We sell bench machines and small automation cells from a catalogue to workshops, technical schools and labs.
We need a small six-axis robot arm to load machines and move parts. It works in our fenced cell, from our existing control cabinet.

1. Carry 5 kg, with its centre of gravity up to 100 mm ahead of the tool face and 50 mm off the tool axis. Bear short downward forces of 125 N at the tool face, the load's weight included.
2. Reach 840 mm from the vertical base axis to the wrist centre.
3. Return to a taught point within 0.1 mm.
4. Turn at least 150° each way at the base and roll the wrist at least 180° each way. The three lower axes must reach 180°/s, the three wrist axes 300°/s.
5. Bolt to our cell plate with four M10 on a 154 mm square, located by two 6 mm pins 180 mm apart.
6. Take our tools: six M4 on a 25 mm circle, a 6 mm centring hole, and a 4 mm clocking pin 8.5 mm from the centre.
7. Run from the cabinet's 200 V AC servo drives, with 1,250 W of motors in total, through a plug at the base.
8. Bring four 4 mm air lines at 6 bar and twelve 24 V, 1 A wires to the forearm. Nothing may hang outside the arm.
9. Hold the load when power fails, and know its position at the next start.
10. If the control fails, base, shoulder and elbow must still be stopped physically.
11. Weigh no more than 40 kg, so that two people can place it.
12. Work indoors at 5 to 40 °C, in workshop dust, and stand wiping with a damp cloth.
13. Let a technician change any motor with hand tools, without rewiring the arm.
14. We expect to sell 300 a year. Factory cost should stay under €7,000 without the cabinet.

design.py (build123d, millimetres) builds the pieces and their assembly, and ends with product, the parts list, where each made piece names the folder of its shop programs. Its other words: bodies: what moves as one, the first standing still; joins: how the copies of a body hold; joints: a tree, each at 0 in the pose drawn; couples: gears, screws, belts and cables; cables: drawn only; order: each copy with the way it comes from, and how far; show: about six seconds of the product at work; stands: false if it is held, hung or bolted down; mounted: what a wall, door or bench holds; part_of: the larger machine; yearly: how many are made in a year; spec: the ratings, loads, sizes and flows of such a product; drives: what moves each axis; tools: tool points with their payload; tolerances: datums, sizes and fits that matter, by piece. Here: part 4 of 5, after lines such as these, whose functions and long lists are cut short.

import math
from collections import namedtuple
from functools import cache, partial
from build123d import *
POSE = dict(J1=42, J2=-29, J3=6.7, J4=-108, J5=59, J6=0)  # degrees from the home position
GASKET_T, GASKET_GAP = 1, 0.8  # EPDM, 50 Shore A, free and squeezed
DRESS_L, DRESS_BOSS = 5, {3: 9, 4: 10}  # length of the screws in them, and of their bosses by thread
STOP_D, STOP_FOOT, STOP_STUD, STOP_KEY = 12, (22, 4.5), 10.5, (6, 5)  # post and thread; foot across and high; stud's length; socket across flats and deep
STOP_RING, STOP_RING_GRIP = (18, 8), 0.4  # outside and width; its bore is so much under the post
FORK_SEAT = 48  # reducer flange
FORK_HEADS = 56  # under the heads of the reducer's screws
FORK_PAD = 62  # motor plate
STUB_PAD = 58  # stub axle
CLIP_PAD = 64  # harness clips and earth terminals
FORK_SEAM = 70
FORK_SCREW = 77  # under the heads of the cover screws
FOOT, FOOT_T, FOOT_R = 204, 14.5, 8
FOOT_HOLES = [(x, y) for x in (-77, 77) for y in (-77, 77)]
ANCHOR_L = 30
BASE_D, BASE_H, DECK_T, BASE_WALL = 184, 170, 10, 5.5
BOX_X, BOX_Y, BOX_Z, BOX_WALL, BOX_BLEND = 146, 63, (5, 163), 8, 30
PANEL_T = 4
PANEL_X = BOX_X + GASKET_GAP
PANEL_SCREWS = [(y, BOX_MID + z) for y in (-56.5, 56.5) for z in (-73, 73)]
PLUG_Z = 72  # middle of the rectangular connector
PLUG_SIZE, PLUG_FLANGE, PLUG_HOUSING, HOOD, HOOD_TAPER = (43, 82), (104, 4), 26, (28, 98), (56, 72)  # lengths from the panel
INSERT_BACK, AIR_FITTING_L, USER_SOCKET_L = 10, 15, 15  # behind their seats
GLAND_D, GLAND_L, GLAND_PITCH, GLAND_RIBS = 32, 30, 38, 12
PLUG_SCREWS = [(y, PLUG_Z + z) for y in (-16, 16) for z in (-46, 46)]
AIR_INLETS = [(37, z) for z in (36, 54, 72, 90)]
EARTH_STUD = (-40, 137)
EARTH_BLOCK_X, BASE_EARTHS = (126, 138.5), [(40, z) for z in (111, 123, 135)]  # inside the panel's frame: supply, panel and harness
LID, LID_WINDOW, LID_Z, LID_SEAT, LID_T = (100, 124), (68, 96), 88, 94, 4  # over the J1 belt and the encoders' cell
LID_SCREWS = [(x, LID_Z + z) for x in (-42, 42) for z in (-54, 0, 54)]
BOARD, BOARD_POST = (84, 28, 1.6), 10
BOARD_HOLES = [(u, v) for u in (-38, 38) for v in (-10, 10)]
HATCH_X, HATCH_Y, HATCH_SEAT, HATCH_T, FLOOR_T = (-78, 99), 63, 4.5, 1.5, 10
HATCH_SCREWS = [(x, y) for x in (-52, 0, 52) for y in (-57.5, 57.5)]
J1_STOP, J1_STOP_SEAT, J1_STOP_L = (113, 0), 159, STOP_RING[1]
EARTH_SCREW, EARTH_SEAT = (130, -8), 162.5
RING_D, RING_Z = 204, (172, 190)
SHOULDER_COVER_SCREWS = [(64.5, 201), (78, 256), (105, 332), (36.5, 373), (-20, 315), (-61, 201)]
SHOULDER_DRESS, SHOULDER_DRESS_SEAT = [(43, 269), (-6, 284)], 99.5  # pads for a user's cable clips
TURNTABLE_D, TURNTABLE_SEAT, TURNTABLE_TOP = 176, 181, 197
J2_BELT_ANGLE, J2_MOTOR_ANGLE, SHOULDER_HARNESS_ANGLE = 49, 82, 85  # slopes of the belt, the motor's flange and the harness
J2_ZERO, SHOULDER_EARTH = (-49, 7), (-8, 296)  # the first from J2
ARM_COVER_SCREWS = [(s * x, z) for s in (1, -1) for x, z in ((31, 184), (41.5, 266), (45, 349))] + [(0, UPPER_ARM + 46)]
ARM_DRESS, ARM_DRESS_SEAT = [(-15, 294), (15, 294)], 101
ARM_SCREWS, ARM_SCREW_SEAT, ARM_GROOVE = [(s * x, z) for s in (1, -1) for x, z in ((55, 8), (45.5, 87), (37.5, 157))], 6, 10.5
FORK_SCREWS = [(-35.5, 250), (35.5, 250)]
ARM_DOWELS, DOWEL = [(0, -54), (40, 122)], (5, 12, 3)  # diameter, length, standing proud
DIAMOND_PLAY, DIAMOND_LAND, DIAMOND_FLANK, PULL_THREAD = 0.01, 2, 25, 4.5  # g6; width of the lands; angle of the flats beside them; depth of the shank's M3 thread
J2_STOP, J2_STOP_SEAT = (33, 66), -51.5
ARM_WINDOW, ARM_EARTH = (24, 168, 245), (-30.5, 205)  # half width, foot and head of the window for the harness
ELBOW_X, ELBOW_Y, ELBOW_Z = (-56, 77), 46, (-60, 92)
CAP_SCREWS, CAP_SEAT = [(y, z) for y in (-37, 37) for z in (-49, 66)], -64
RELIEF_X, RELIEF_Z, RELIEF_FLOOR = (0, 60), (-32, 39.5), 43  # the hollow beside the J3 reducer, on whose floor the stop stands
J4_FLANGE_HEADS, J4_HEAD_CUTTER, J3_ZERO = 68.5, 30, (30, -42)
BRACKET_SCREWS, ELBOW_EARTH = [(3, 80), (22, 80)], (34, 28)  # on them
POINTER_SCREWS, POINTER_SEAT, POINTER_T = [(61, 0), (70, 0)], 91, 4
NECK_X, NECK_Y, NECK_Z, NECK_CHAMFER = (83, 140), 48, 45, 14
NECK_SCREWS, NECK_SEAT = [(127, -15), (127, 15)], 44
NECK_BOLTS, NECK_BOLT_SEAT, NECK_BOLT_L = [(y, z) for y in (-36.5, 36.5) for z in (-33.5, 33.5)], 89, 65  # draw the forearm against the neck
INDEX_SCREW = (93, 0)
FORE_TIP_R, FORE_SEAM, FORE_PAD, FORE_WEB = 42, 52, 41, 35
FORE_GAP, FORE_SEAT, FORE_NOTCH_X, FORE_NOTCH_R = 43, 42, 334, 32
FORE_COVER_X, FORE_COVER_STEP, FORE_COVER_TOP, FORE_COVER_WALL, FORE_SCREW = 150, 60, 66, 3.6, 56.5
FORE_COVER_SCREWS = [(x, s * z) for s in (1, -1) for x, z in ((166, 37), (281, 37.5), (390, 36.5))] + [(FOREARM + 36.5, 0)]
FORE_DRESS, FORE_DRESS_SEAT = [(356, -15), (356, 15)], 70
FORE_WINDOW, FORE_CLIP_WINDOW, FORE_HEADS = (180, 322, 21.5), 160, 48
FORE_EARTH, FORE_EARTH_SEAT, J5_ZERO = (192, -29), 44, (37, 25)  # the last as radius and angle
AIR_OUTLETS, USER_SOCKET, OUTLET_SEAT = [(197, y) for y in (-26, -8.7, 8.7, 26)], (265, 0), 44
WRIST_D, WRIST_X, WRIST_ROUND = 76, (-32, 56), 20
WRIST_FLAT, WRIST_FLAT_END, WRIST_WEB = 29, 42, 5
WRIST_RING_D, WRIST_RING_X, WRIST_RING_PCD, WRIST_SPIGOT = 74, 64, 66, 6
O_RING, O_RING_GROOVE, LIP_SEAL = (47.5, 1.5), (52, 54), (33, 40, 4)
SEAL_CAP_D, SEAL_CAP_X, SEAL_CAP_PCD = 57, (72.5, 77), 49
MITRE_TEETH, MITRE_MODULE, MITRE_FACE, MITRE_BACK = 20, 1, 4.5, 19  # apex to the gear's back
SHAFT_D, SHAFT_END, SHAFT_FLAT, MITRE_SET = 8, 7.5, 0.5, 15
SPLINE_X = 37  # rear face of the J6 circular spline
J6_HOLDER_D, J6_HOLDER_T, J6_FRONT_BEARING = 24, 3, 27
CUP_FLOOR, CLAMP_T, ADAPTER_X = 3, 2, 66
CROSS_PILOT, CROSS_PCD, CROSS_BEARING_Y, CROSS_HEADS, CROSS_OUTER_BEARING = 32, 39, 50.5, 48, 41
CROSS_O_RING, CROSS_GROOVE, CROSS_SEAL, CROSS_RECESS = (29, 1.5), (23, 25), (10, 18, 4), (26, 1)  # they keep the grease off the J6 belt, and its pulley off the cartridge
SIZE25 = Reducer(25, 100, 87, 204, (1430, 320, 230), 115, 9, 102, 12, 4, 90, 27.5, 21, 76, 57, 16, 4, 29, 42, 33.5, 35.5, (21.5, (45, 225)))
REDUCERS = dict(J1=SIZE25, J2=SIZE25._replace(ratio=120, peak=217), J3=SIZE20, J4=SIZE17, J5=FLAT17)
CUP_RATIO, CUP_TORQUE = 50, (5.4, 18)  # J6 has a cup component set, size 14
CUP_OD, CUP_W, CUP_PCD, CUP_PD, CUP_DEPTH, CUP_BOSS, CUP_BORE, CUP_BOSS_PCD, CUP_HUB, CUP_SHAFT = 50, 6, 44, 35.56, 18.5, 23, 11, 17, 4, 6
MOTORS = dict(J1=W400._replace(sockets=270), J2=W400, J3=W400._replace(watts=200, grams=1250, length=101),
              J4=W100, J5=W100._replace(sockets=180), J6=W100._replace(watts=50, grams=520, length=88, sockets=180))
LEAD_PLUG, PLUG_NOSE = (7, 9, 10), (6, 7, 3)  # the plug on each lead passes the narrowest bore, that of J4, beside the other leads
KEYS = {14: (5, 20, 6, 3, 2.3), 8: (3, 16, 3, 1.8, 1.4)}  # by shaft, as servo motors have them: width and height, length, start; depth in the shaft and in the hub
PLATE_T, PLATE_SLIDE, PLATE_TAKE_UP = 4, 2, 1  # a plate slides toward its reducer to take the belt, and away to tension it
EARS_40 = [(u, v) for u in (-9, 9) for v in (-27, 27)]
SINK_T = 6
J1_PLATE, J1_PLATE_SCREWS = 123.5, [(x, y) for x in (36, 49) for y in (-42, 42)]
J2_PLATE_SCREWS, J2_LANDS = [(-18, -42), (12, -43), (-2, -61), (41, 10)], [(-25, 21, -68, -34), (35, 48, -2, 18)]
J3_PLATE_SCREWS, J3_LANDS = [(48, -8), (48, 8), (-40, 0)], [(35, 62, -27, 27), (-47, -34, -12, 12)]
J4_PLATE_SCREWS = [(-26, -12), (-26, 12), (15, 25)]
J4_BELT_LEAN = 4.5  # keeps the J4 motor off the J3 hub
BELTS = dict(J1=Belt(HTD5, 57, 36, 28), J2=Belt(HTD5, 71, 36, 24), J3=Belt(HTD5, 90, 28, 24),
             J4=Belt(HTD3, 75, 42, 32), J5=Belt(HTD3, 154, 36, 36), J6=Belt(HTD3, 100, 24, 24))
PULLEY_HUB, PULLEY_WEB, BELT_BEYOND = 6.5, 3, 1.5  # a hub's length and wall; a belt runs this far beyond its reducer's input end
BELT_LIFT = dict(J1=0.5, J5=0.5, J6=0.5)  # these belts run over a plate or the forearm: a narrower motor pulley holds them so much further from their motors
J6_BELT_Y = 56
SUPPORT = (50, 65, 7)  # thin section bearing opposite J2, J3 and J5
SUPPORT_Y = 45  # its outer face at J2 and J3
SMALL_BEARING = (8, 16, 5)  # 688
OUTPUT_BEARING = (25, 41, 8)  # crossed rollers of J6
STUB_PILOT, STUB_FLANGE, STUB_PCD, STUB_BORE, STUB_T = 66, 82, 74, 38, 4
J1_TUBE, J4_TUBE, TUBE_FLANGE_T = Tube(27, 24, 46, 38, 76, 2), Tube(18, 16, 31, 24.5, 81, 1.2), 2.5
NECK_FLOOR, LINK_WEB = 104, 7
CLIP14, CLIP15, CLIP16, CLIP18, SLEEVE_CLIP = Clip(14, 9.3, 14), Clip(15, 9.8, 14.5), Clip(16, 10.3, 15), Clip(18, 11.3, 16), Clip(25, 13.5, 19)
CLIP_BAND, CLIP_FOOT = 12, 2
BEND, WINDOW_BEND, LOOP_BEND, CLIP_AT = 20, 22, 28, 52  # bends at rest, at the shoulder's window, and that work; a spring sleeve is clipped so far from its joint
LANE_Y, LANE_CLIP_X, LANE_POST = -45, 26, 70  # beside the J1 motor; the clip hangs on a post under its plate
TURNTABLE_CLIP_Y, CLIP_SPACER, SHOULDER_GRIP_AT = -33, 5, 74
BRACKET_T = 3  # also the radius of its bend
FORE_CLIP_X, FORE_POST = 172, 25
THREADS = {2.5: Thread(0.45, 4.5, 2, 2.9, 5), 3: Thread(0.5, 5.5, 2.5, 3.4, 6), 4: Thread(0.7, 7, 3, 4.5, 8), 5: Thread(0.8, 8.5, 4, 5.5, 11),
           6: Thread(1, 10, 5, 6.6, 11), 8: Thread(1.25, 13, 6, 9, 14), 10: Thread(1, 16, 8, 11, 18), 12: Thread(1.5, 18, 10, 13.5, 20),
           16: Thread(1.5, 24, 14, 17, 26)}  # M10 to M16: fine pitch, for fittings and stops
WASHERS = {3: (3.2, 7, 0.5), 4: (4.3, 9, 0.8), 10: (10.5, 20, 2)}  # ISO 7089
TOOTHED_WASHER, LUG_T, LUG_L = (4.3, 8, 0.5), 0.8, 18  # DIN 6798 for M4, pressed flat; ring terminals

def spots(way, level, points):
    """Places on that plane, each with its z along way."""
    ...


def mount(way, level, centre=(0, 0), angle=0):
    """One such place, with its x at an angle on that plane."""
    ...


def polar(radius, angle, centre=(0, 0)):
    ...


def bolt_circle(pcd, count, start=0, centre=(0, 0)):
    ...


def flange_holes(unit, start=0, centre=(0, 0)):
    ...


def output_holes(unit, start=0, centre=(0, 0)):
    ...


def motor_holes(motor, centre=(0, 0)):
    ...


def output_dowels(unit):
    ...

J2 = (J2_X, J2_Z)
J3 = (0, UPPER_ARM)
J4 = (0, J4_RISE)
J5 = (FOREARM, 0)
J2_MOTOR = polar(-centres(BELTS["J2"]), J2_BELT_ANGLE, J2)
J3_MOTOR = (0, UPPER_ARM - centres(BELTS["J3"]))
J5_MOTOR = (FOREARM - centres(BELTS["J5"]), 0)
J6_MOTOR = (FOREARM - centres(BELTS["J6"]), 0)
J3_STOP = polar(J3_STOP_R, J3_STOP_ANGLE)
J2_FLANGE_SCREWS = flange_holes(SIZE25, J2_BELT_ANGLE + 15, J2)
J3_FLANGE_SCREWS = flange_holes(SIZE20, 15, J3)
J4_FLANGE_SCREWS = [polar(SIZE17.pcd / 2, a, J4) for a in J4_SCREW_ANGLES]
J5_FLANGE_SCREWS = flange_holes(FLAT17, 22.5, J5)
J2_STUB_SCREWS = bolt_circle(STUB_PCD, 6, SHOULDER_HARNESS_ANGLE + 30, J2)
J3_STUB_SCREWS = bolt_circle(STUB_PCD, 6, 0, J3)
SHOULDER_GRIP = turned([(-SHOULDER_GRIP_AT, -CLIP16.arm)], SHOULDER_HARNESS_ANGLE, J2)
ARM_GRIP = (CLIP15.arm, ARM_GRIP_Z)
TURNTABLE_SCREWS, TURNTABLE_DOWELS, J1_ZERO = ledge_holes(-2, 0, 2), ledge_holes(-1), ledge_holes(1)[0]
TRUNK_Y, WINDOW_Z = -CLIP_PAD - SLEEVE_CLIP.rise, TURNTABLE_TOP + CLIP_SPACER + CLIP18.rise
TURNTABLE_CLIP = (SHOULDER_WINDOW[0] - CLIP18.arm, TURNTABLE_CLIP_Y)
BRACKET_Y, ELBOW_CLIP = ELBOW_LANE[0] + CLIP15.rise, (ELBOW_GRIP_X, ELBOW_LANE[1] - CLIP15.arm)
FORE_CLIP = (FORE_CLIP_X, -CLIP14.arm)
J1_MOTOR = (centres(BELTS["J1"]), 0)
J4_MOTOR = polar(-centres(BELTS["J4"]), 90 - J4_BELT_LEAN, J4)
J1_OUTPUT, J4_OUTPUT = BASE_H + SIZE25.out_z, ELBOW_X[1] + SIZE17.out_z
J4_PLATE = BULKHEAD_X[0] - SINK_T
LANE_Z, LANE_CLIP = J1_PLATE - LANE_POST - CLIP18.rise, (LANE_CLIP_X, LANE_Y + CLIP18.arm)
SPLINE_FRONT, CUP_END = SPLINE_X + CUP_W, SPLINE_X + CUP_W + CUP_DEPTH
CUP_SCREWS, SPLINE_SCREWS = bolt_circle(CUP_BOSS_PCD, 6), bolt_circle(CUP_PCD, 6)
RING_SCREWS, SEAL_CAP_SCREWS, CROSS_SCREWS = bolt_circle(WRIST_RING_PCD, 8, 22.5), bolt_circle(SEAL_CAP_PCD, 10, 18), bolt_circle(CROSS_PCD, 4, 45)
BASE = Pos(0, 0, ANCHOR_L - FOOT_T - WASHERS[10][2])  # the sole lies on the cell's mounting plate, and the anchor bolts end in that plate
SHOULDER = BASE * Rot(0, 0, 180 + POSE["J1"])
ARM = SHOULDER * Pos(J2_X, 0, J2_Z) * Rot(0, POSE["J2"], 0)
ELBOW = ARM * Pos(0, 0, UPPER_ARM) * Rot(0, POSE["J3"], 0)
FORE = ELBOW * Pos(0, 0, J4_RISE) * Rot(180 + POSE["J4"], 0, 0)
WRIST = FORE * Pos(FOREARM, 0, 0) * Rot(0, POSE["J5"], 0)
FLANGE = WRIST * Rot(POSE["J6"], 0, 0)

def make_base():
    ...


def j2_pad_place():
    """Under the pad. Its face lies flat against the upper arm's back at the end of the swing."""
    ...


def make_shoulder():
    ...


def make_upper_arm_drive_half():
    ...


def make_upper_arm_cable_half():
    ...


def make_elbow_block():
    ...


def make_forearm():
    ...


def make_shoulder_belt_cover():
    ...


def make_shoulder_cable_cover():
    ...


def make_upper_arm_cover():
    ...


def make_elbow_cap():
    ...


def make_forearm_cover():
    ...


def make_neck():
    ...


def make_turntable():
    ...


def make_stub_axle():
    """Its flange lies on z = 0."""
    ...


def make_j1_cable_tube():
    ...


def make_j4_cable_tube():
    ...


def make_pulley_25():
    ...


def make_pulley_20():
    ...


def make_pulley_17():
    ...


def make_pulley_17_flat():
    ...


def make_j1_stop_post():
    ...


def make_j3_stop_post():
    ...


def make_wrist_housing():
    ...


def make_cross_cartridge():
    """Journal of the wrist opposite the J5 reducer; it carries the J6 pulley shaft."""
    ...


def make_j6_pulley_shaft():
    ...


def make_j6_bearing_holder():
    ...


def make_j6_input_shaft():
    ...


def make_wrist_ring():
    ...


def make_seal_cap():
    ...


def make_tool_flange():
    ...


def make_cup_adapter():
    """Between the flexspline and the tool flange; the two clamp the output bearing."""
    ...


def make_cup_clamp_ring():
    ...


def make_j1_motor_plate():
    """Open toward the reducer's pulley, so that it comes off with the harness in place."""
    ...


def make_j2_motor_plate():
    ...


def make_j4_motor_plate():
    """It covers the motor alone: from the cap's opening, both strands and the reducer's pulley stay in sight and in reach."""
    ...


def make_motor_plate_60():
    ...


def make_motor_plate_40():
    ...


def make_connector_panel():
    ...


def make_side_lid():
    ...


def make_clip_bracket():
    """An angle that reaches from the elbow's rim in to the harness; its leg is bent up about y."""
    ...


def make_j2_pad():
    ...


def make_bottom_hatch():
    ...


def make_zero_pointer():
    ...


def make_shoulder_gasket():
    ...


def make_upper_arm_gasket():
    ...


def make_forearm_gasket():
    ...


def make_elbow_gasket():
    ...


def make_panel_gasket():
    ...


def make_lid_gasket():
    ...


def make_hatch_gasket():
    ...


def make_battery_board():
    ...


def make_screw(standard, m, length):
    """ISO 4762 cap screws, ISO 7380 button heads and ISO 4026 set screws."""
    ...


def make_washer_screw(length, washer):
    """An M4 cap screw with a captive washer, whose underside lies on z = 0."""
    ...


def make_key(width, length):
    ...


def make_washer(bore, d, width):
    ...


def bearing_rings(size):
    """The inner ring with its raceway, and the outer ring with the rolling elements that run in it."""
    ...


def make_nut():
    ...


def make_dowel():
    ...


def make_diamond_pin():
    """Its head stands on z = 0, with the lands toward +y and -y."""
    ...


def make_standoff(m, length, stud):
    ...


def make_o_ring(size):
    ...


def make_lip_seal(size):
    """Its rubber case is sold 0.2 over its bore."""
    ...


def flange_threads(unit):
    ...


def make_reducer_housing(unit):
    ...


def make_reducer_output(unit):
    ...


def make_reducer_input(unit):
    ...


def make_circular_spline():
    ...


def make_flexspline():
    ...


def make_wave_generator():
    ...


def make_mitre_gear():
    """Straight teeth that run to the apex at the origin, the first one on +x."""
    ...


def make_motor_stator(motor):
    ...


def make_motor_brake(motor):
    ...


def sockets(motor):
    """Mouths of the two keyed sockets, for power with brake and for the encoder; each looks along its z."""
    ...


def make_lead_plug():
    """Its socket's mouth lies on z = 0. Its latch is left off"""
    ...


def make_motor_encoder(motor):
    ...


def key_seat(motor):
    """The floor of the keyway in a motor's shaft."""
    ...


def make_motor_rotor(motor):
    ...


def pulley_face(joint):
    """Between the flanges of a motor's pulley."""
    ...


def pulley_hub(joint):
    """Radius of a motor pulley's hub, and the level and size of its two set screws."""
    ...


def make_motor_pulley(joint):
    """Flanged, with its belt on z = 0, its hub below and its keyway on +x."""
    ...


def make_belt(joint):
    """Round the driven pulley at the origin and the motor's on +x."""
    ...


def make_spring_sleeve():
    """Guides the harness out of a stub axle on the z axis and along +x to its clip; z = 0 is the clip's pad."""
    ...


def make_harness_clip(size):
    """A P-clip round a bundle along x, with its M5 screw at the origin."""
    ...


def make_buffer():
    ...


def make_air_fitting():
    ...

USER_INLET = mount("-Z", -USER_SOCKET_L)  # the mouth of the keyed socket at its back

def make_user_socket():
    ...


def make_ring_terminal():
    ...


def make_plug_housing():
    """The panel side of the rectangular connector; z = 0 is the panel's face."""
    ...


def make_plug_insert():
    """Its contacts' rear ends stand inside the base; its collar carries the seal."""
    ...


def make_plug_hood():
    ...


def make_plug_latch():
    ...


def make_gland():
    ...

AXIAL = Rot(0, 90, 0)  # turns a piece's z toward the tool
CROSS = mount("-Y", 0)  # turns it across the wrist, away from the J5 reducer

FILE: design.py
HALF_TURN = Rot(0, 0, 180)
FRAMES = {"base": BASE, "shoulder": SHOULDER, "upper arm": ARM, "elbow": ELBOW, "forearm": FORE, "wrist": WRIST, "flange": FLANGE * AXIAL,
          "J6 pulley": WRIST * CROSS * Rot(0, 0, POSE["J5"]), "J6 input": WRIST * AXIAL * Rot(0, 0, 180 / MITRE_TEETH - POSE["J5"])}  # in mesh with belt and gear

# Each drive: the link that carries it, the link that it turns, its reducer (x toward the motor), its motor (x toward the reducer), and the output as seen from the turned link.
Drive = namedtuple("Drive", "link turns seat motor output")
DRIVES = dict(
    J1=Drive("base", "shoulder", mount("+Z", BASE_H), mount("+Z", J1_PLATE, J1_MOTOR, 180), mount("+Z", BASE_H)),
    J2=Drive("shoulder", "upper arm", mount("-Y", FORK_SEAT, J2, J2_BELT_ANGLE + 180), mount("+Y", FORK_PAD, J2_MOTOR, J2_MOTOR_ANGLE), mount("-Y", FORK_SEAT)),
    J3=Drive("upper arm", "elbow", mount("-Y", FORK_SEAT, J3, 270), mount("+Y", FORK_PAD, J3_MOTOR, 90), mount("-Y", FORK_SEAT)),
    J4=Drive("elbow", "forearm", mount("+X", ELBOW_X[1], J4, 270 - J4_BELT_LEAN), mount("+X", J4_PLATE, J4_MOTOR, 90 - J4_BELT_LEAN), mount("+X", ELBOW_X[1])),
    J5=Drive("forearm", "wrist", mount("-Y", FORE_SEAT, J5, 180), mount("+Y", FORE_PAD, J5_MOTOR), mount("-Y", FORE_SEAT)),
    J6=Drive("forearm", "flange", mount("-Y", -J6_BELT_Y, J5, 180), mount("-Y", -FORE_PAD, J6_MOTOR), None))
for joint, drive in DRIVES.items():
    FRAMES[f"{joint} rotor"] = FRAMES[drive.link] * drive.motor * Rot(0, 0, -180 / BELTS[joint].driver * (BELTS[joint].teeth % 2))  # in mesh with its belt
    FRAMES.setdefault(f"{joint} input", FRAMES[drive.link] * drive.seat)

FRAMES["J2 rotor"] *= Rot(0, 0, J2_MOTOR_ANGLE - J2_BELT_ANGLE)

Item = namedtuple("Item", "maker entry places")
KIT = {}
CASTING, WHITE = "aluminium A356", "#f2f3f4 paint"


def on(body, *places):
    return [(body, FRAMES[body] * place) for place in places or [Pos()]]


def at(body, way, level, points, frame=Pos()):
    return on(body, *(frame * place for place in spots(way, level, points)))


def made(name, maker, material, finish, places):
    KIT[name] = Item(maker, {"folder": maker.__name__[len("make_"):], "material": material, "finish": finish}, places)


def bought(name, maker, sold_as, places, **facts):
    KIT[name] = Item(maker, {"bought": sold_as, **facts}, places)


def screws(name, m, length, places, standard="ISO4762", finish="blackened steel"):
    bought(name, partial(make_screw, standard, m, length), f"{standard} M{m}x{length}", places, finish=finish)


def washers(name, m, places):
    bought(name, partial(make_washer, *WASHERS[m]), f"ISO7089 M{m}", places)


def thread(m, start, end, male=False):
    return {"male": male, "d": m, "pitch": THREADS[m].pitch, "from": list(start), "to": list(end)}


def threads(m, points, start, end):
    return [thread(m, (*p, start), (*p, end)) for p in points]


def washer_screws(name, length, places, toothed=False):
    washer, kind = (TOOTHED_WASHER, "toothed") if toothed else (WASHERS[4], "plain")
    bought(name, partial(make_washer_screw, length, washer), f"socket head cap screw M4 x {length} with captive {kind} washer, steel 8.8", places, material="steel", finish="zinc steel",
           threads=[thread(4, (0, 0, 0), (0, 0, washer[2] - length), True)])


def dowels(name, places):
    bought(name, make_dowel, f"ISO2338 {DOWEL[0]}x{DOWEL[1]}", places)


def diamond_pins(name, places):
    bought(name, make_diamond_pin, f"diamond locating pin {DOWEL[0]} x {DOWEL[1]}, shank m6 with M3 pull thread, head g6, hardened", places, material="bearing steel", finish="ground steel",
           threads=threads(3, [(0, 0)], DOWEL[1], DOWEL[1] - PULL_THREAD))


def clocking_pin(way, level, dowel, pin):
    """The place of a diamond pin whose flats look toward its round dowel."""
    return mount(way, level, pin, math.degrees(math.atan2(pin[1] - dowel[1], pin[0] - dowel[0])))


def bearing(name, sold_as, size, grams, inner, outer):
    facts = [dict(material="bearing steel", finish="ground steel", grams=g) for g in grams] or [{}, {}]
    bought(f"{name} inner ring", lambda: bearing_rings(size)[0], sold_as, inner, **facts[0])
    bought(f"{name} outer ring", lambda: bearing_rings(size)[1], sold_as, outer, **facts[1])


def standoffs(name, m, length, stud, places):
    bought(name, partial(make_standoff, m, length, stud), f"male-female hexagon standoff M{m} x {length} + {stud}, {THREADS[m].head} across flats, steel", places, material="steel", finish="zinc steel",
           grams=round(0.018 * m * m * length, 1), threads=[thread(m, (0, 0, 0), (0, 0, -stud), True), thread(m, (0, 0, length), (0, 0, length - 2 * m))])


# ---------------------------------------------------------------- links and covers
made("Base", make_base, CASTING, WHITE, on("base"))
made("Turntable", make_turntable, "aluminium 6061-T6", "aluminium", on("shoulder"))
made("Shoulder", make_shoulder, CASTING, WHITE, on("shoulder"))
made("Upper arm drive half", make_upper_arm_drive_half, CASTING, WHITE, on("upper arm"))
made("Upper arm cable half", make_upper_arm_cable_half, CASTING, WHITE, on("upper arm", HALF_TURN))
made("Elbow block", make_elbow_block, CASTING, WHITE, on("elbow"))
made("Neck", make_neck, "aluminium 6061-T6", WHITE, on("forearm"))
made("Forearm", make_forearm, CASTING, WHITE, on("forearm"))
made("Wrist housing", make_wrist_housing, "aluminium 6061-T6", WHITE, on("wrist", AXIAL))
made("Shoulder belt cover", make_shoulder_belt_cover, CASTING, WHITE, on("shoulder"))
made("Shoulder cable cover", make_shoulder_cable_cover, CASTING, WHITE, on("shoulder"))
made("Upper arm cover", make_upper_arm_cover, CASTING, WHITE, on("upper arm", Pos(), HALF_TURN))
made("Elbow cap", make_elbow_cap, CASTING, WHITE, on("elbow"))
made("Forearm cover", make_forearm_cover, CASTING, WHITE, on("forearm", Pos(), Rot(180, 0, 0)))

SQUEEZE = (GASKET_T - GASKET_GAP) / 2
for name, maker, body, seam in (("Shoulder gasket", make_shoulder_gasket, "shoulder", FORK_SEAM), ("Upper arm gasket", make_upper_arm_gasket, "upper arm", FORK_SEAM),
                                ("Forearm gasket", make_forearm_gasket, "forearm", FORE_SEAM)):
    made(name, maker, "rubber EPDM", "light grey rubber", on(body, mount("-Y", seam + GASKET_GAP + SQUEEZE), mount("-Y", SQUEEZE - seam)))
made("Elbow gasket", make_elbow_gasket, "rubber EPDM", "light grey rubber", on("elbow", mount("+X", ELBOW_X[0] - GASKET_GAP - SQUEEZE)))
made("Panel gasket", make_panel_gasket, "rubber EPDM", "black rubber", on("base", mount("+X", BOX_X - SQUEEZE)))
made("Lid gasket", make_lid_gasket, "rubber EPDM", "light grey rubber", on("base", mount("-Y", LID_SEAT + GASKET_GAP + SQUEEZE)))
made("Hatch gasket", make_hatch_gasket, "rubber EPDM", "black rubber", on("base", Pos(0, 0, HATCH_SEAT - GASKET_GAP - SQUEEZE)))


def both_sides(body, level, points):
    return at(body, "+Y", level, points) + at(body, "-Y", -level, points)


screws("Shoulder cover screw", 4, 14, both_sides("shoulder", FORK_SCREW, SHOULDER_COVER_SCREWS))
screws("Upper arm cover screw", 4, 14, both_sides("upper arm", FORK_SCREW, ARM_COVER_SCREWS))
screws("Forearm cover screw", 3, 10, both_sides("forearm", FORE_SCREW, FORE_COVER_SCREWS))
screws("Elbow cap screw", 4, 16, at("elbow", "-X", CAP_SEAT, CAP_SCREWS))
screws("Shoulder clip screw", 4, DRESS_L, at("shoulder", "+Y", SHOULDER_DRESS_SEAT, SHOULDER_DRESS), "ISO7380", "stainless steel")
screws("Upper arm clip screw", 4, DRESS_L, both_sides("upper arm", ARM_DRESS_SEAT, ARM_DRESS), "ISO7380", "stainless steel")
screws("Forearm clip screw", 3, DRESS_L, both_sides("forearm", FORE_DRESS_SEAT, FORE_DRESS), finish="stainless steel")
screws("Turntable screw", 6, 18, at("shoulder", "+Z", RING_Z[1], TURNTABLE_SCREWS))
dowels("Turntable dowel", at("shoulder", "+Z", TURNTABLE_SEAT - DOWEL[1] / 2, TURNTABLE_DOWELS[:1]))
diamond_pins("Turntable diamond pin", on("shoulder", clocking_pin("-Z", TURNTABLE_SEAT + DOWEL[1] / 2, *TURNTABLE_DOWELS)))
screws("Upper arm screw", 5, 16, at("upper arm", "+Y", ARM_SCREW_SEAT, ARM_SCREWS), finish="stainless steel")
screws("Fork screw", 5, 65, at("upper arm", "+Y", FORK_HEADS, FORK_SCREWS))
dowels("Dowel", at("upper arm", "+Y", -DOWEL[2], ARM_DOWELS[:1]))
diamond_pins("Diamond pin", on("upper arm", clocking_pin("+Y", -DOWEL[2], *ARM_DOWELS)))
screws("Neck screw", 5, 14, both_sides("forearm", NECK_SEAT, NECK_SCREWS))
screws("Neck bolt", 5, NECK_BOLT_L, at("forearm", "-X", NECK_BOLT_SEAT, NECK_BOLTS))

# ---------------------------------------------------------------- drives
PULLEYS = dict(J1=make_pulley_25, J2=make_pulley_25, J3=make_pulley_20, J4=make_pulley_17, J5=make_pulley_17_flat)
for joint, unit in REDUCERS.items():
    drive, spin = DRIVES[joint], f"{joint} input"
    sold_as = f"strain wave reducer {unit.size}, housed with crossed roller bearing, {unit.ratio} to 1, {unit.rated} N m, bore {unit.bore}"
    bought(f"{joint} reducer housing", partial(make_reducer_housing, unit), sold_as, on(drive.link, drive.seat), material="alloy steel", finish="grey steel", grams=unit.grams[0],
           threads=threads(unit.m, flange_threads(unit), 0, unit.flange))
    bought(f"{joint} reducer output", partial(make_reducer_output, unit), sold_as, on(drive.turns, drive.output), material="bearing steel", finish="bright steel", grams=unit.grams[1],
           threads=threads(unit.out_m, output_holes(unit), unit.out_z, unit.out_z - 8.2))
    bought(f"{joint} reducer input", partial(make_reducer_input, unit), sold_as, on(spin), material="alloy steel", finish="bright steel", grams=unit.grams[2],
           threads=threads(3, bolt_circle(unit.in_pcd, 6), -unit.in_z, 6.5 - unit.in_z))
    made(f"{joint} pulley", PULLEYS[joint], "aluminium 6061-T6", "aluminium", on(spin, Pos(0, 0, -unit.in_z)))
    screws(f"{joint} pulley screw", 3, 8, at(spin, "-Z", -unit.in_z - PULLEY_WEB, bolt_circle(unit.in_pcd, 6)))
    web = {"J1": TURNTABLE_TOP - J1_OUTPUT, "J5": WRIST_WEB}.get(joint, LINK_WEB)
    screws(f"{joint} output screw", unit.out_m, 12, at(drive.turns, "+Z", unit.out_z + web, output_holes(unit), drive.output))
    if output_dowels(unit):  # those of J5 stay in the wrist; the others are drawn before their link comes off
        radial = [drive.output * mount("+Z", unit.out_z - DOWEL[1] / 2, p, angle) for p, angle in zip(output_dowels(unit), unit.dowels[1])]
        diamond_pins(f"{joint} output dowel", on(drive.turns, *radial))
screws("J1 flange screw", 4, 16, at("base", "+Z", BASE_H + SIZE25.flange, flange_holes(SIZE25)))
screws("J2 flange screw", 4, 16, at("shoulder", "+Y", FORK_HEADS, J2_FLANGE_SCREWS))
screws("J3 flange screw", 3, 14, at("upper arm", "+Y", FORK_HEADS, J3_FLANGE_SCREWS))
screws("J4 flange screw", 3, 14, at("elbow", "-X", J4_FLANGE_HEADS, J4_FLANGE_SCREWS))
screws("J5 flange screw", 3, 12, at("forearm", "+Y", FORE_HEADS, J5_FLANGE_SCREWS))

# Each motor's plate: its shape and place, the side from which it is screwed down, and its screws.
PLATES = dict(J1=(make_j1_motor_plate, mount("+Z", J1_PLATE), "-Z", J1_PLATE_SCREWS),
              J2=(make_j2_motor_plate, mount("-Y", FORK_PAD + SINK_T, J2_MOTOR, J2_MOTOR_ANGLE), "-Z", J2_PLATE_SCREWS),
              J3=(make_motor_plate_60, DRIVES["J3"].motor, "+Z", J3_PLATE_SCREWS), J4=(make_j4_motor_plate, DRIVES["J4"].motor, "-Z", J4_PLATE_SCREWS),
              **{joint: (make_motor_plate_40, DRIVES[joint].motor, "+Z", EARS_40) for joint in ("J5", "J6")})
for joint, motor in MOTORS.items():
    thick = PLATE_T if joint in ("J5", "J6") else SINK_T
    drive, belt, rotor = DRIVES[joint], BELTS[joint], f"{joint} rotor"
    sold_as = f"AC servo motor 200 V {motor.watts} W, {motor.frame} mm flange, 6000 rpm, keyed shaft, with 24 V holding brake and 23 bit absolute encoder, {'rear' if motor.sockets is None else 'side'} sockets"
    case = on(drive.link, drive.motor)
    bought(f"{joint} motor stator", partial(make_motor_stator, motor), sold_as, case, material="steel", finish="black paint", grams=0.53 * motor.grams)
    bought(f"{joint} motor brake", partial(make_motor_brake, motor), sold_as, case, material="steel", finish="grey steel", grams=0.25 * motor.grams)
    bought(f"{joint} motor encoder", partial(make_motor_encoder, motor), sold_as, case, material="PBT-GF30", finish="black plastic", grams=0.06 * motor.grams)
    bought(f"{joint} motor rotor", partial(make_motor_rotor, motor), sold_as, on(rotor), material="steel", finish="bright steel", grams=0.16 * motor.grams)
    screws(f"{joint} motor screw", 4, motor.flange + thick, at(drive.link, "-Z", -motor.flange, motor_holes(motor), drive.motor))
    plane = drive.seat * Pos(0, 0, -REDUCERS[joint].in_z - BELT_BEYOND) if joint in REDUCERS else drive.seat
    plane = Pos(Plane(drive.motor).z_dir * BELT_LIFT.get(joint, 0)) * plane
    rise, (hub, level, m), bore = (drive.motor.inverse() * plane).position.Z, pulley_hub(joint), motor.shaft / 2
    pulley = Pos(0, 0, rise) * Rot(180 * (joint == "J1"), 0, 0)  # at J1 the hub looks away from the motor
    kind, (key, key_l, _, sunk, _) = f"HTD {belt.profile.pitch}M", KEYS[motor.shaft]
    bought(f"{joint} motor key", partial(make_key, key, key_l), f"parallel key DIN6885 A {key} x {key} x {key_l}, steel C45", on(rotor, key_seat(motor)), material="steel C45", finish="bright steel")
    bought(f"{joint} motor pulley", partial(make_motor_pulley, joint), f"timing pulley {kind}, {belt.driver} teeth, {belt.profile.width} mm belt, {pulley_face(joint):g} between flanges, bore {motor.shaft} with keyway", on(rotor, pulley),
           material="aluminium 6061", finish="aluminium", threads=[thread(m, (bore, 0, level), (hub, 0, level)), thread(m, (0, bore, level), (0, hub, level))])
    screws(f"{joint} pulley set screw", m, 5, at(rotor, "+X", bore - sunk + key + 5, [(0, level)], pulley) + at(rotor, "+Y", bore + 5, [(0, level)], pulley), "ISO4026")
    bought(f"{joint} belt", partial(make_belt, joint), f"timing belt round-tooth {belt.profile.pitch} mm, {belt.profile.width} wide, endless, {belt.teeth * belt.profile.pitch} long, {belt.teeth} teeth",
           on(drive.link, plane), material="rubber", finish="black rubber", flexible=True)
    maker, plate, way, ears = PLATES[joint]
    made(f"{joint} motor plate", maker, *(("aluminium 6061-T6", "aluminium") if thick == SINK_T else ("mild steel S235", "zinc steel")), on(drive.link, plate))
    washer_screws(f"{joint} plate screw", thick + 8, at(drive.link, way, thick * (way == "+Z"), ears, plate))

# ---------------------------------------------------------------- supports and cable ways
THIN = f"thin section bearing {SUPPORT[0]} x {SUPPORT[1]} x {SUPPORT[2]}, radial, sealed, clearance C3, 6.1 kN"
bearing("J2 support", THIN, SUPPORT, (24, 27), on("shoulder", mount("+Y", -SUPPORT_Y, J2)), on("upper arm", mount("+Y", -SUPPORT_Y)))
bearing("J3 support", THIN, SUPPORT, (24, 27), on("upper arm", mount("+Y", -SUPPORT_Y, J3)), on("elbow", mount("+Y", -SUPPORT_Y)))
bearing("J5 support", THIN, SUPPORT, (24, 27), on("wrist", mount("+Y", -CROSS_BEARING_Y)), on("forearm", mount("+Y", -CROSS_BEARING_Y, J5)))
made("Stub axle", make_stub_axle, "steel C45", "blackened steel", on("shoulder", mount("-Y", -STUB_PAD, J2, SHOULDER_HARNESS_ANGLE + 30)) + on("upper arm", mount("-Y", -STUB_PAD, J3)))
screws("J2 stub screw", 4, 12, at("shoulder", "-Y", -STUB_PAD - STUB_T, J2_STUB_SCREWS))
screws("J3 stub screw", 4, 12, at("upper arm", "-Y", -STUB_PAD - STUB_T, J3_STUB_SCREWS))
for joint, maker, liner, body, place in (("J1", make_j1_cable_tube, J1_TUBE, "shoulder", mount("+Z", TURNTABLE_TOP)), ("J4", make_j4_cable_tube, J4_TUBE, "forearm", mount("+X", NECK_FLOOR))):
    made(f"{joint} cable tube", maker, "acetal (POM)", "white plastic", on(body, place))
    screws(f"{joint} tube screw", 3, 8, at(body, "+Z", TUBE_FLANGE_T, bolt_circle(liner.pcd, 3, 15), place))
GUIDES = (("shoulder", mount("-Y", -CLIP_PAD, J2, SHOULDER_HARNESS_ANGLE + 180)), ("upper arm", mount("-Y", -CLIP_PAD, J3, 270)))
bought("Spring sleeve", make_spring_sleeve, f"coil spring cable guard, {SLEEVE_CLIP.bore} outside, close wound", [p for body, place in GUIDES for p in on(body, place)], material="spring steel", finish="bright steel", grams=28, flexible=True)
standoffs("Base clip post", 5, LANE_POST, SINK_T, at("base", "-Z", J1_PLATE, [LANE_CLIP]))
bought("Turntable clip spacer", partial(make_washer, 5.3, 10, CLIP_SPACER), f"round spacer M5 x {CLIP_SPACER}, bore 5.3, outside 10, nylon", at("shoulder", "+Z", TURNTABLE_TOP, [TURNTABLE_CLIP]), material="PA6", finish="white plastic")
made("Clip bracket", make_clip_bracket, "mild steel S235", "zinc steel", on("elbow", mount("+X", ELBOW_X[0] - BRACKET_T, (BRACKET_Y + BRACKET_T, 0))))
screws("Bracket screw", 4, 10, at("elbow", "-X", ELBOW_X[0] - BRACKET_T, BRACKET_SCREWS))
standoffs("Forearm clip post", 5, FORE_POST, 6, at("forearm", "-Y", FORE_WEB, [FORE_CLIP]))

# Two clips hold the spring sleeves. The others grip the harness on both sides of J1 to J4: name, size, length of the screw, and places.
for name, size, length, places in (
        ("Harness clip", SLEEVE_CLIP, 10, [p for body, place in GUIDES for p in on(body, place * Pos(CLIP_AT, -SLEEVE_CLIP.arm, 0))]),
        ("Base clip", CLIP18, 10, on("base", mount("-Z", J1_PLATE - LANE_POST, LANE_CLIP))),
        ("Turntable clip", CLIP18, 14, on("shoulder", mount("+Z", TURNTABLE_TOP + CLIP_SPACER, TURNTABLE_CLIP, 270))),
        ("Shoulder grip", CLIP16, 10, on("shoulder", mount("-Y", TRUNK_Y + CLIP16.rise, *SHOULDER_GRIP, SHOULDER_HARNESS_ANGLE))),
        ("Upper arm grip", CLIP15, 10, on("upper arm", mount("-Y", TRUNK_Y + CLIP15.rise, ARM_GRIP, 90))),
        ("Elbow grip", CLIP15, 8, on("elbow", mount("-Y", BRACKET_Y, ELBOW_CLIP))),
        ("Forearm grip", CLIP14, 10, on("forearm", mount("-Y", FORE_WEB - FORE_POST, FORE_CLIP)))):
    bought(name, partial(make_harness_clip, size), f"{'plain' if size == SLEEVE_CLIP else 'cushioned'} steel loop clamp {size.bore} mm, {CLIP_BAND} wide, with its M5 hole {size.arm} from the bundle", places, material="zinc steel", finish="zinc steel", grams=9)
    screws(f"{name} screw", 5, length, [(body, place * Pos(0, 0, CLIP_FOOT)) for body, place in places])

# Each lead ends in a small plug of its own, so that motor power shares no plug with the encoders or the user's wires.
USER_PLACE, SMALL_PLUG = mount("+Z", OUTLET_SEAT, USER_SOCKET), "keyed and latched, {} x {} x {}".format(*LEAD_PLUG)
for k, (name, contacts, finish) in enumerate((("Power plug", "6 contacts, 250 V 5 A", "black plastic"), ("Encoder plug", "7 contacts, 30 V 1 A", "grey plastic"))):
    bought(name, make_lead_plug, f"servo motor plug, {contacts}, {SMALL_PLUG}", [p for joint, drive in DRIVES.items() for p in on(drive.link, drive.motor * sockets(MOTORS[joint])[k])], material="PBT-GF30", finish=finish)
bought("User plug", make_lead_plug, f"signal plug, 12 contacts, 30 V 1.5 A, {SMALL_PLUG}", on("forearm", USER_PLACE * USER_INLET), material="PBT-GF30", finish="white plastic")

# ---------------------------------------------------------------- wrist gearing
made("Cross cartridge", make_cross_cartridge, "aluminium 6061-T6", "aluminium", on("wrist", CROSS))
screws("Cartridge screw", 3, 25, at("wrist", "+Z", CROSS_HEADS, CROSS_SCREWS, CROSS))
bought("Cartridge O-ring", partial(make_o_ring, CROSS_O_RING), "ORING {}x{}".format(*CROSS_O_RING), on("wrist", CROSS * Pos(0, 0, sum(CROSS_GROOVE) / 2)))
bought("Cross seal", partial(make_lip_seal, CROSS_SEAL), "rotary shaft seal {} x {} x {}, NBR".format(*CROSS_SEAL), on("wrist", CROSS * Pos(0, 0, FORE_SEAM - CROSS_RECESS[1] - CROSS_SEAL[2])), material="rubber NBR", finish="black rubber")
screws("Grease plug", 5, 8, at("wrist", "-X", WRIST_X[0], [(0, 0)]), "ISO7380", "stainless steel")
made("J6 pulley shaft", make_j6_pulley_shaft, "steel C45", "blackened steel", on("J6 pulley"))
made("J6 input shaft", make_j6_input_shaft, "steel C45", "blackened steel", on("J6 input"))
made("J6 bearing holder", make_j6_bearing_holder, "aluminium 6061-T6", "aluminium", on("wrist", AXIAL))
for name, body, frame, second in (("Cross", "J6 pulley", CROSS, CROSS_OUTER_BEARING), ("Input", "J6 input", AXIAL, J6_FRONT_BEARING)):
    levels = [Pos(0, 0, z) for z in (MITRE_BACK, second)]
    bearing(f"{name} bearing", "BEARING 688", SMALL_BEARING, (), on(body, *levels), on("wrist", *(frame * level for level in levels)))
GEARS = on("J6 pulley") + on("J6 input")
bought("Mitre gear", make_mitre_gear, f"mitre gear module {MITRE_MODULE}, {MITRE_TEETH} teeth, bore {SHAFT_D}, hardened and lapped", GEARS, material="alloy steel", finish="blackened steel",
       threads=[thread(3, (*polar(SHAFT_D / 2, a), MITRE_SET), (*polar(SMALL_BEARING[1] / 2, a), MITRE_SET)) for a in (0, 90)])
screws("Gear set screw", 3, 4, [(body, place * mount(way, SHAFT_D / 2 - flat + 4, (0, MITRE_SET))) for body, place in GEARS for way, flat in (("+X", SHAFT_FLAT), ("+Y", 0))], "ISO4026")
CUP_SET = f"strain wave reducer kit, size 14 cup type with one set screw, {CUP_RATIO} to 1, {CUP_TORQUE[0]} N m"
bought("J6 circular spline", make_circular_spline, CUP_SET, on("wrist", AXIAL), material="cast iron", finish="grey steel", grams=45)
bought("J6 flexspline", make_flexspline, CUP_SET, on("flange"), material="alloy steel", finish="bright steel", grams=18)
bought("J6 wave generator", make_wave_generator, CUP_SET, on("J6 input"), material="bearing steel", finish="bright steel", grams=27,
       threads=[thread(3, (CUP_SHAFT / 2, 0, SPLINE_X - CUP_HUB / 2), (7.3, 0, SPLINE_X - CUP_HUB / 2))])
screws("Wave generator set screw", 3, 4, at("J6 input", "+X", CUP_SHAFT / 2 - SHAFT_FLAT + 4, [(0, SPLINE_X - CUP_HUB / 2)]), "ISO4026")
washers("Wave generator washer", 3, on("J6 input", Pos(0, 0, SPLINE_FRONT)))
screws("Wave generator screw", 3, 6, on("J6 input", Pos(0, 0, SPLINE_FRONT + WASHERS[3][2])))
screws("Circular spline screw", 3, 14, at("wrist", "+Z", SPLINE_FRONT, SPLINE_SCREWS, AXIAL))
made("Wrist ring", make_wrist_ring, "stainless steel 303", "stainless steel", on("wrist", AXIAL))
bought("Wrist O-ring", partial(make_o_ring, O_RING), f"ORING {O_RING[0]}x{O_RING[1]}", on("wrist", AXIAL * Pos(0, 0, sum(O_RING_GROOVE) / 2)))
screws("Wrist ring screw", 3, 12, at("wrist", "+Z", WRIST_RING_X - 3, RING_SCREWS, AXIAL))
bearing("J6 output bearing", "slim crossed roller bearing, bore 25, outside 41, width 8", OUTPUT_BEARING, (21, 29), on("flange", Pos(0, 0, WRIST_RING_X)), on("wrist", AXIAL * Pos(0, 0, WRIST_RING_X)))
made("Seal cap", make_seal_cap, "stainless steel 303", "stainless steel", on("wrist", AXIAL))
bought("Lip seal", partial(make_lip_seal, LIP_SEAL), "rotary shaft seal {} x {} x {}, NBR".format(*LIP_SEAL), on("wrist", AXIAL * Pos(0, 0, SEAL_CAP_X[1] - LIP_SEAL[2])), material="rubber NBR", finish="black rubber")
screws("Seal cap screw", 2.5, 8, at("wrist", "+Z", SEAL_CAP_X[1] - 2, SEAL_CAP_SCREWS, AXIAL), finish="stainless steel")
made("Tool flange", make_tool_flange, "steel C45", "dark grey steel", on("flange"))
made("Cup adapter", make_cup_adapter, "steel C45", "blackened steel", on("flange"))
made("Cup clamp ring", make_cup_clamp_ring, "mild steel S235", "blackened steel", on("flange", Pos(0, 0, CUP_END - CUP_FLOOR - CLAMP_T)))
screws("Flexspline screw", 3, 16, at("flange", "-Z", CUP_END - CUP_FLOOR - CLAMP_T, CUP_SCREWS))

# ---------------------------------------------------------------- stops, marks and anchors
for joint, maker, casting, body, seat in (("J1", make_j1_stop_post, "Base", "base", mount("+Z", J1_STOP_SEAT, J1_STOP)), ("J3", make_j3_stop_post, "Elbow block", "elbow", mount("+Y", RELIEF_FLOOR, J3_STOP))):
    made(f"{joint} stop post", maker, "alloy steel 42CrMo4", WHITE, on(body, seat))
    KIT[f"{joint} stop post"].entry["threads"] = [thread(STOP_D, (0, 0, 0), (0, 0, -STOP_STUD), True)]
    KIT[casting].entry["threads"] = [thread(STOP_D, *((seat * Pos(0, 0, z)).position for z in (0, -STOP_STUD - 2.5)))]
    bought(f"{joint} stop ring", partial(make_washer, STOP_D - STOP_RING_GRIP, *STOP_RING), "buffer ring {} x {} x {}, polyurethane rubber, 90 Shore A".format(STOP_D, *STOP_RING),
           on(body, seat * Pos(0, 0, STOP_FOOT[1])), material="rubber", finish="white rubber")
made("J2 pad", make_j2_pad, "rubber NBR", "black rubber", on("shoulder", j2_pad_place()))
bought("J2 buffer", make_buffer, "rubber stop buffer 10 x 8, M4 stud", at("upper arm", "-X", J2_STOP_SEAT, [J2_STOP]), material="steel", finish="black rubber", grams=3, threads=[thread(4, (0, 0, 0), (0, 0, -6), True)])
made("Zero pointer", make_zero_pointer, "mild steel S235", "blackened steel", on("elbow", Pos(0, 0, POINTER_SEAT)))
screws("Pointer screw", 3, 10, at("elbow", "+Z", POINTER_SEAT + POINTER_T, POINTER_SCREWS))
screws("Index screw", 4, 6, at("forearm", "-Z", -NECK_Z, [INDEX_SCREW]), finish="stainless steel")
washers("Anchor washer", 10, at("base", "+Z", FOOT_T, FOOT_HOLES))
screws("Anchor bolt", 10, ANCHOR_L, at("base", "+Z", FOOT_T + WASHERS[10][2], FOOT_HOLES), "ISO7380", "stainless steel")
KIT["Anchor bolt"].entry["hosted"] = True

# ---------------------------------------------------------------- connections
PANEL_FACE = PANEL_X + PANEL_T
PLUG = mount("+X", PANEL_FACE, (0, PLUG_Z))
LID_INSIDE = LID_SEAT + GASKET_GAP
BOARD_PLACE = mount("-Y", LID_INSIDE - BOARD_POST, (0, LID_Z), 90)
made("Connector panel", make_connector_panel, "mild steel S235", "black paint", on("base", mount("+X", PANEL_X)))
screws("Panel screw", 4, 12, at("base", "+X", PANEL_FACE, PANEL_SCREWS))
made("Side lid", make_side_lid, "aluminium 6061-T6", WHITE, on("base", mount("-Y", LID_INSIDE + LID_T)))
screws("Lid screw", 4, 12, at("base", "+Y", LID_INSIDE + LID_T, LID_SCREWS))
made("Bottom hatch", make_bottom_hatch, "mild steel S235", "zinc steel", on("base", Pos(0, 0, HATCH_SEAT - GASKET_GAP - HATCH_T)))
screws("Hatch screw", 3, 8, at("base", "-Z", HATCH_SEAT - GASKET_GAP - HATCH_T, HATCH_SCREWS), "ISO7380")
PLUG_SET = "heavy-duty rectangular connector set: bulkhead housing, two levers, high hood with two M25 entries, keyed inserts with 24 contacts for 400 V 10 A, 60 signal contacts and earth"
bought("Connector housing", make_plug_housing, PLUG_SET, on("base", PLUG), material="aluminium A380", finish="#7d8084 paint", grams=95)

bought("Connector insert", make_plug_insert, PLUG_SET, on("base", PLUG), material="PC", finish="black plastic", grams=90)
bought("Connector hood", make_plug_hood, PLUG_SET, on("base", PLUG), material="aluminium A380", finish="#7d8084 paint", grams=150,
       threads=[{"male": False, "d": 25, "pitch": 1.5, "from": [0, s * GLAND_PITCH / 2, HOOD[1]], "to": [0, s * GLAND_PITCH / 2, HOOD[1] - 4]} for s in (1, -1)])
bought("Connector latch", make_plug_latch, PLUG_SET, on("base", PLUG, PLUG * HALF_TURN), material="stainless steel 304", finish="zinc steel")
bought("Cable gland", make_gland, "cable gland M25 x 1.5, short thread, nylon", at("base", "+Z", HOOD[1], [(0, s * GLAND_PITCH / 2) for s in (1, -1)], PLUG), material="PA6", finish="#b4b6b8 plastic",
       threads=[{"male": True, "d": 25, "pitch": 1.5, "from": [0, 0, 0], "to": [0, 0, -4]}])
screws("Connector screw", 4, 8, at("base", "+X", PANEL_FACE + PLUG_FLANGE[1], PLUG_SCREWS))
FITTING = dict(material="brass, nickel plated", finish="nickel", grams=9, threads=[thread(10, (0, 0, 0), (0, 0, -7), True)])
bought("Air inlet", make_air_fitting, "push-in bulkhead union M10 x 1, 4 mm tube, 10 bar", at("base", "+X", PANEL_FACE, AIR_INLETS), **FITTING)
bought("Air outlet", make_air_fitting, "push-in bulkhead union M10 x 1, 4 mm tube, 10 bar", at("forearm", "+Z", OUTLET_SEAT, AIR_OUTLETS), **FITTING)
bought("User socket", make_user_socket, "circular connector M12 A, 12 pins, screw-in M16 x 1.5, with a keyed header at its back, 30 V, 1.5 A", on("forearm", USER_PLACE), material="brass, nickel plated", finish="nickel", grams=20,
       threads=[thread(16, (0, 0, 0), (0, 0, -USER_SOCKET_L), True)])

# Each earth terminal but the panel's lies on a machined face that is masked from paint, under a toothed washer. The screw on the rear box takes the cell's bonding strap.
screws("Earth screw", 4, 8, at("base", "+Z", EARTH_SEAT, [EARTH_SCREW]), "ISO7380", "zinc steel")
EARTHS = {**{name: ("base", mount("+X", EARTH_BLOCK_X[1], p, 180)) for name, p in zip(("supply", "strap", "harness"), BASE_EARTHS)},
          "shoulder": ("shoulder", mount("-Y", -CLIP_PAD, SHOULDER_EARTH, 280)), "upper arm": ("upper arm", mount("-Y", -CLIP_PAD, ARM_EARTH, 90)),
          "elbow": ("elbow", mount("-X", ELBOW_X[0], ELBOW_EARTH, 180)), "forearm": ("forearm", mount("-Y", -FORE_EARTH_SEAT, FORE_EARTH, 90)),
          "panel": ("base", mount("-X", PANEL_X - TOOTHED_WASHER[2], EARTH_STUD, 270))}
bought("Earth terminal", make_ring_terminal, "insulated cable lug for M4, 2.5 to 6 mm2", [p for body, place in EARTHS.values() for p in on(body, place)], material="copper", finish="yellow plastic", grams=2)
washer_screws("Terminal screw", 8, [(body, place * Pos(0, 0, LUG_T)) for body, place in KIT["Earth terminal"].places[:-1]], toothed=True)
screws("Earth stud", 4, 10, at("base", "+X", PANEL_FACE, [EARTH_STUD]), "ISO7380")
bought("Earth washer", partial(make_washer, *TOOTHED_WASHER), "toothed lock washer DIN 6798 A, M4", at("base", "-X", PANEL_X, [EARTH_STUD]), material="spring steel", finish="zinc steel")
bought("Earth nut", make_nut, "ISO4032 M4", on("base", EARTHS["panel"][1] * Pos(0, 0, LUG_T)))
standoffs("Board post", 3, BOARD_POST, LID_T, at("base", "+Z", -BOARD_POST, BOARD_HOLES, BOARD_PLACE))
made("Battery board", make_battery_board, "FR4", "green plastic", on("base", BOARD_PLACE))
screws("Board screw", 3, 6, at("base", "+Z", BOARD[2], BOARD_HOLES, BOARD_PLACE))


def fitted(name):
    """All copies of a piece, each in its place."""
    piece = KIT[name].maker()
    return [place * piece for _, place in KIT[name].places]


if __name__ == "__main__":
    assembly = Compound(children=[
        *fitted("Base"),  # Base
        *fitted("Turntable"),  # Turntable
        *fitted("Shoulder"),  # Shoulder
        *fitted("Upper arm drive half"),  # Upper arm drive half
        *fitted("Upper arm cable half"),  # Upper arm cable half
        *fitted("Elbow block"),  # Elbow block
        *fitted("Neck"),  # Neck
        *fitted("Forearm"),  # Forearm
        *fitted("Wrist housing"),  # Wrist housing
        *fitted("Shoulder belt cover"),  # Shoulder belt cover
        *fitted("Shoulder cable cover"),  # Shoulder cable cover
        *fitted("Upper arm cover"),  # Upper arm cover
        *fitted("Elbow cap"),  # Elbow cap
        *fitted("Forearm cover"),  # Forearm cover
        *fitted("Shoulder gasket"),  # Shoulder gasket
        *fitted("Upper arm gasket"),  # Upper arm gasket
        *fitted("Forearm gasket"),  # Forearm gasket
        *fitted("Elbow gasket"),  # Elbow gasket
        *fitted("Panel gasket"),  # Panel gasket
        *fitted("Lid gasket"),  # Lid gasket
        *fitted("Hatch gasket"),  # Hatch gasket
        *fitted("Shoulder cover screw"),  # Shoulder cover screw
        *fitted("Upper arm cover screw"),  # Upper arm cover screw
        *fitted("Forearm cover screw"),  # Forearm cover screw
        *fitted("Elbow cap screw"),  # Elbow cap screw
        *fitted("Shoulder clip screw"),  # Shoulder clip screw
        *fitted("Upper arm clip screw"),  # Upper arm clip screw
        *fitted("Forearm clip screw"),  # Forearm clip screw
        *fitted("Turntable screw"),  # Turntable screw
        *fitted("Turntable dowel"),  # Turntable dowel
        *fitted("Turntable diamond pin"),  # Turntable diamond pin
        *fitted("Upper arm screw"),  # Upper arm screw
        *fitted("Fork screw"),  # Fork screw
        *fitted("Dowel"),  # Dowel
        *fitted("Diamond pin"),  # Diamond pin
        *fitted("Neck screw"),  # Neck screw
        *fitted("Neck bolt"),  # Neck bolt
        *fitted("J1 reducer housing"),  # J1 reducer housing
        *fitted("J1 reducer output"),  # J1 reducer output
        *fitted("J1 reducer input"),  # J1 reducer input
        *fitted("J1 pulley"),  # J1 pulley
        *fitted("J1 pulley screw"),  # J1 pulley screw
        *fitted("J1 output screw"),  # J1 output screw
        *fitted("J1 output dowel"),  # J1 output dowel
        *fitted("J2 reducer housing"),  # J2 reducer housing
        *fitted("J2 reducer output"),  # J2 reducer output
        *fitted("J2 reducer input"),  # J2 reducer input
        *fitted("J2 pulley"),  # J2 pulley
        *fitted("J2 pulley screw"),  # J2 pulley screw
        *fitted("J2 output screw"),  # J2 output screw
        *fitted("J2 output dowel"),  # J2 output dowel
        *fitted("J3 reducer housing"),  # J3 reducer housing
        *fitted("J3 reducer output"),  # J3 reducer output
        *fitted("J3 reducer input"),  # J3 reducer input
        *fitted("J3 pulley"),  # J3 pulley
        *fitted("J3 pulley screw"),  # J3 pulley screw
        *fitted("J3 output screw"),  # J3 output screw
        *fitted("J3 output dowel"),  # J3 output dowel
        *fitted("J4 reducer housing"),  # J4 reducer housing
        *fitted("J4 reducer output"),  # J4 reducer output
        *fitted("J4 reducer input"),  # J4 reducer input
        *fitted("J4 pulley"),  # J4 pulley
        *fitted("J4 pulley screw"),  # J4 pulley screw
        *fitted("J4 output screw"),  # J4 output screw
        *fitted("J5 reducer housing"),  # J5 reducer housing
        *fitted("J5 reducer output"),  # J5 reducer output
        *fitted("J5 reducer input"),  # J5 reducer input
        *fitted("J5 pulley"),  # J5 pulley
        *fitted("J5 pulley screw"),  # J5 pulley screw
        *fitted("J5 output screw"),  # J5 output screw
        *fitted("J5 output dowel"),  # J5 output dowel
        *fitted("J1 flange screw"),  # J1 flange screw
        *fitted("J2 flange screw"),  # J2 flange screw
        *fitted("J3 flange screw"),  # J3 flange screw
        *fitted("J4 flange screw"),  # J4 flange screw
        *fitted("J5 flange screw"),  # J5 flange screw
        *fitted("J1 motor stator"),  # J1 motor stator
        *fitted("J1 motor brake"),  # J1 motor brake
        *fitted("J1 motor encoder"),  # J1 motor encoder
        *fitted("J1 motor rotor"),  # J1 motor rotor
        *fitted("J1 motor screw"),  # J1 motor screw
        *fitted("J1 motor key"),  # J1 motor key
        *fitted("J1 motor pulley"),  # J1 motor pulley
        *fitted("J1 pulley set screw"),  # J1 pulley set screw
        *fitted("J1 belt"),  # J1 belt
        *fitted("J1 motor plate"),  # J1 motor plate
        *fitted("J1 plate screw"),  # J1 plate screw
        *fitted("J2 motor stator"),  # J2 motor stator
        *fitted("J2 motor brake"),  # J2 motor brake
        *fitted("J2 motor encoder"),  # J2 motor encoder
        *fitted("J2 motor rotor"),  # J2 motor rotor
        *fitted("J2 motor screw"),  # J2 motor screw
        *fitted("J2 motor key"),  # J2 motor key
        *fitted("J2 motor pulley"),  # J2 motor pulley
        *fitted("J2 pulley set screw"),  # J2 pulley set screw
        *fitted("J2 belt"),  # J2 belt
        *fitted("J2 motor plate"),  # J2 motor plate
        *fitted("J2 plate screw"),  # J2 plate screw
        *fitted("J3 motor stator"),  # J3 motor stator
        *fitted("J3 motor brake"),  # J3 motor brake
        *fitted("J3 motor encoder"),  # J3 motor encoder
        *fitted("J3 motor rotor"),  # J3 motor rotor
        *fitted("J3 motor screw"),  # J3 motor screw
        *fitted("J3 motor key"),  # J3 motor key
        *fitted("J3 motor pulley"),  # J3 motor pulley
        *fitted("J3 pulley set screw"),  # J3 pulley set screw
        *fitted("J3 belt"),  # J3 belt
        *fitted("J3 motor plate"),  # J3 motor plate
        *fitted("J3 plate screw"),  # J3 plate screw
        *fitted("J4 motor stator"),  # J4 motor stator
        *fitted("J4 motor brake"),  # J4 motor brake
        *fitted("J4 motor encoder"),  # J4 motor encoder
        *fitted("J4 motor rotor"),  # J4 motor rotor
        *fitted("J4 motor screw"),  # J4 motor screw
        *fitted("J4 motor key"),  # J4 motor key
        *fitted("J4 motor pulley"),  # J4 motor pulley
        *fitted("J4 pulley set screw"),  # J4 pulley set screw
        *fitted("J4 belt"),  # J4 belt
        *fitted("J4 motor plate"),  # J4 motor plate
        *fitted("J4 plate screw"),  # J4 plate screw
        *fitted("J5 motor stator"),  # J5 motor stator
        *fitted("J5 motor brake"),  # J5 motor brake
        *fitted("J5 motor encoder"),  # J5 motor encoder
        *fitted("J5 motor rotor"),  # J5 motor rotor
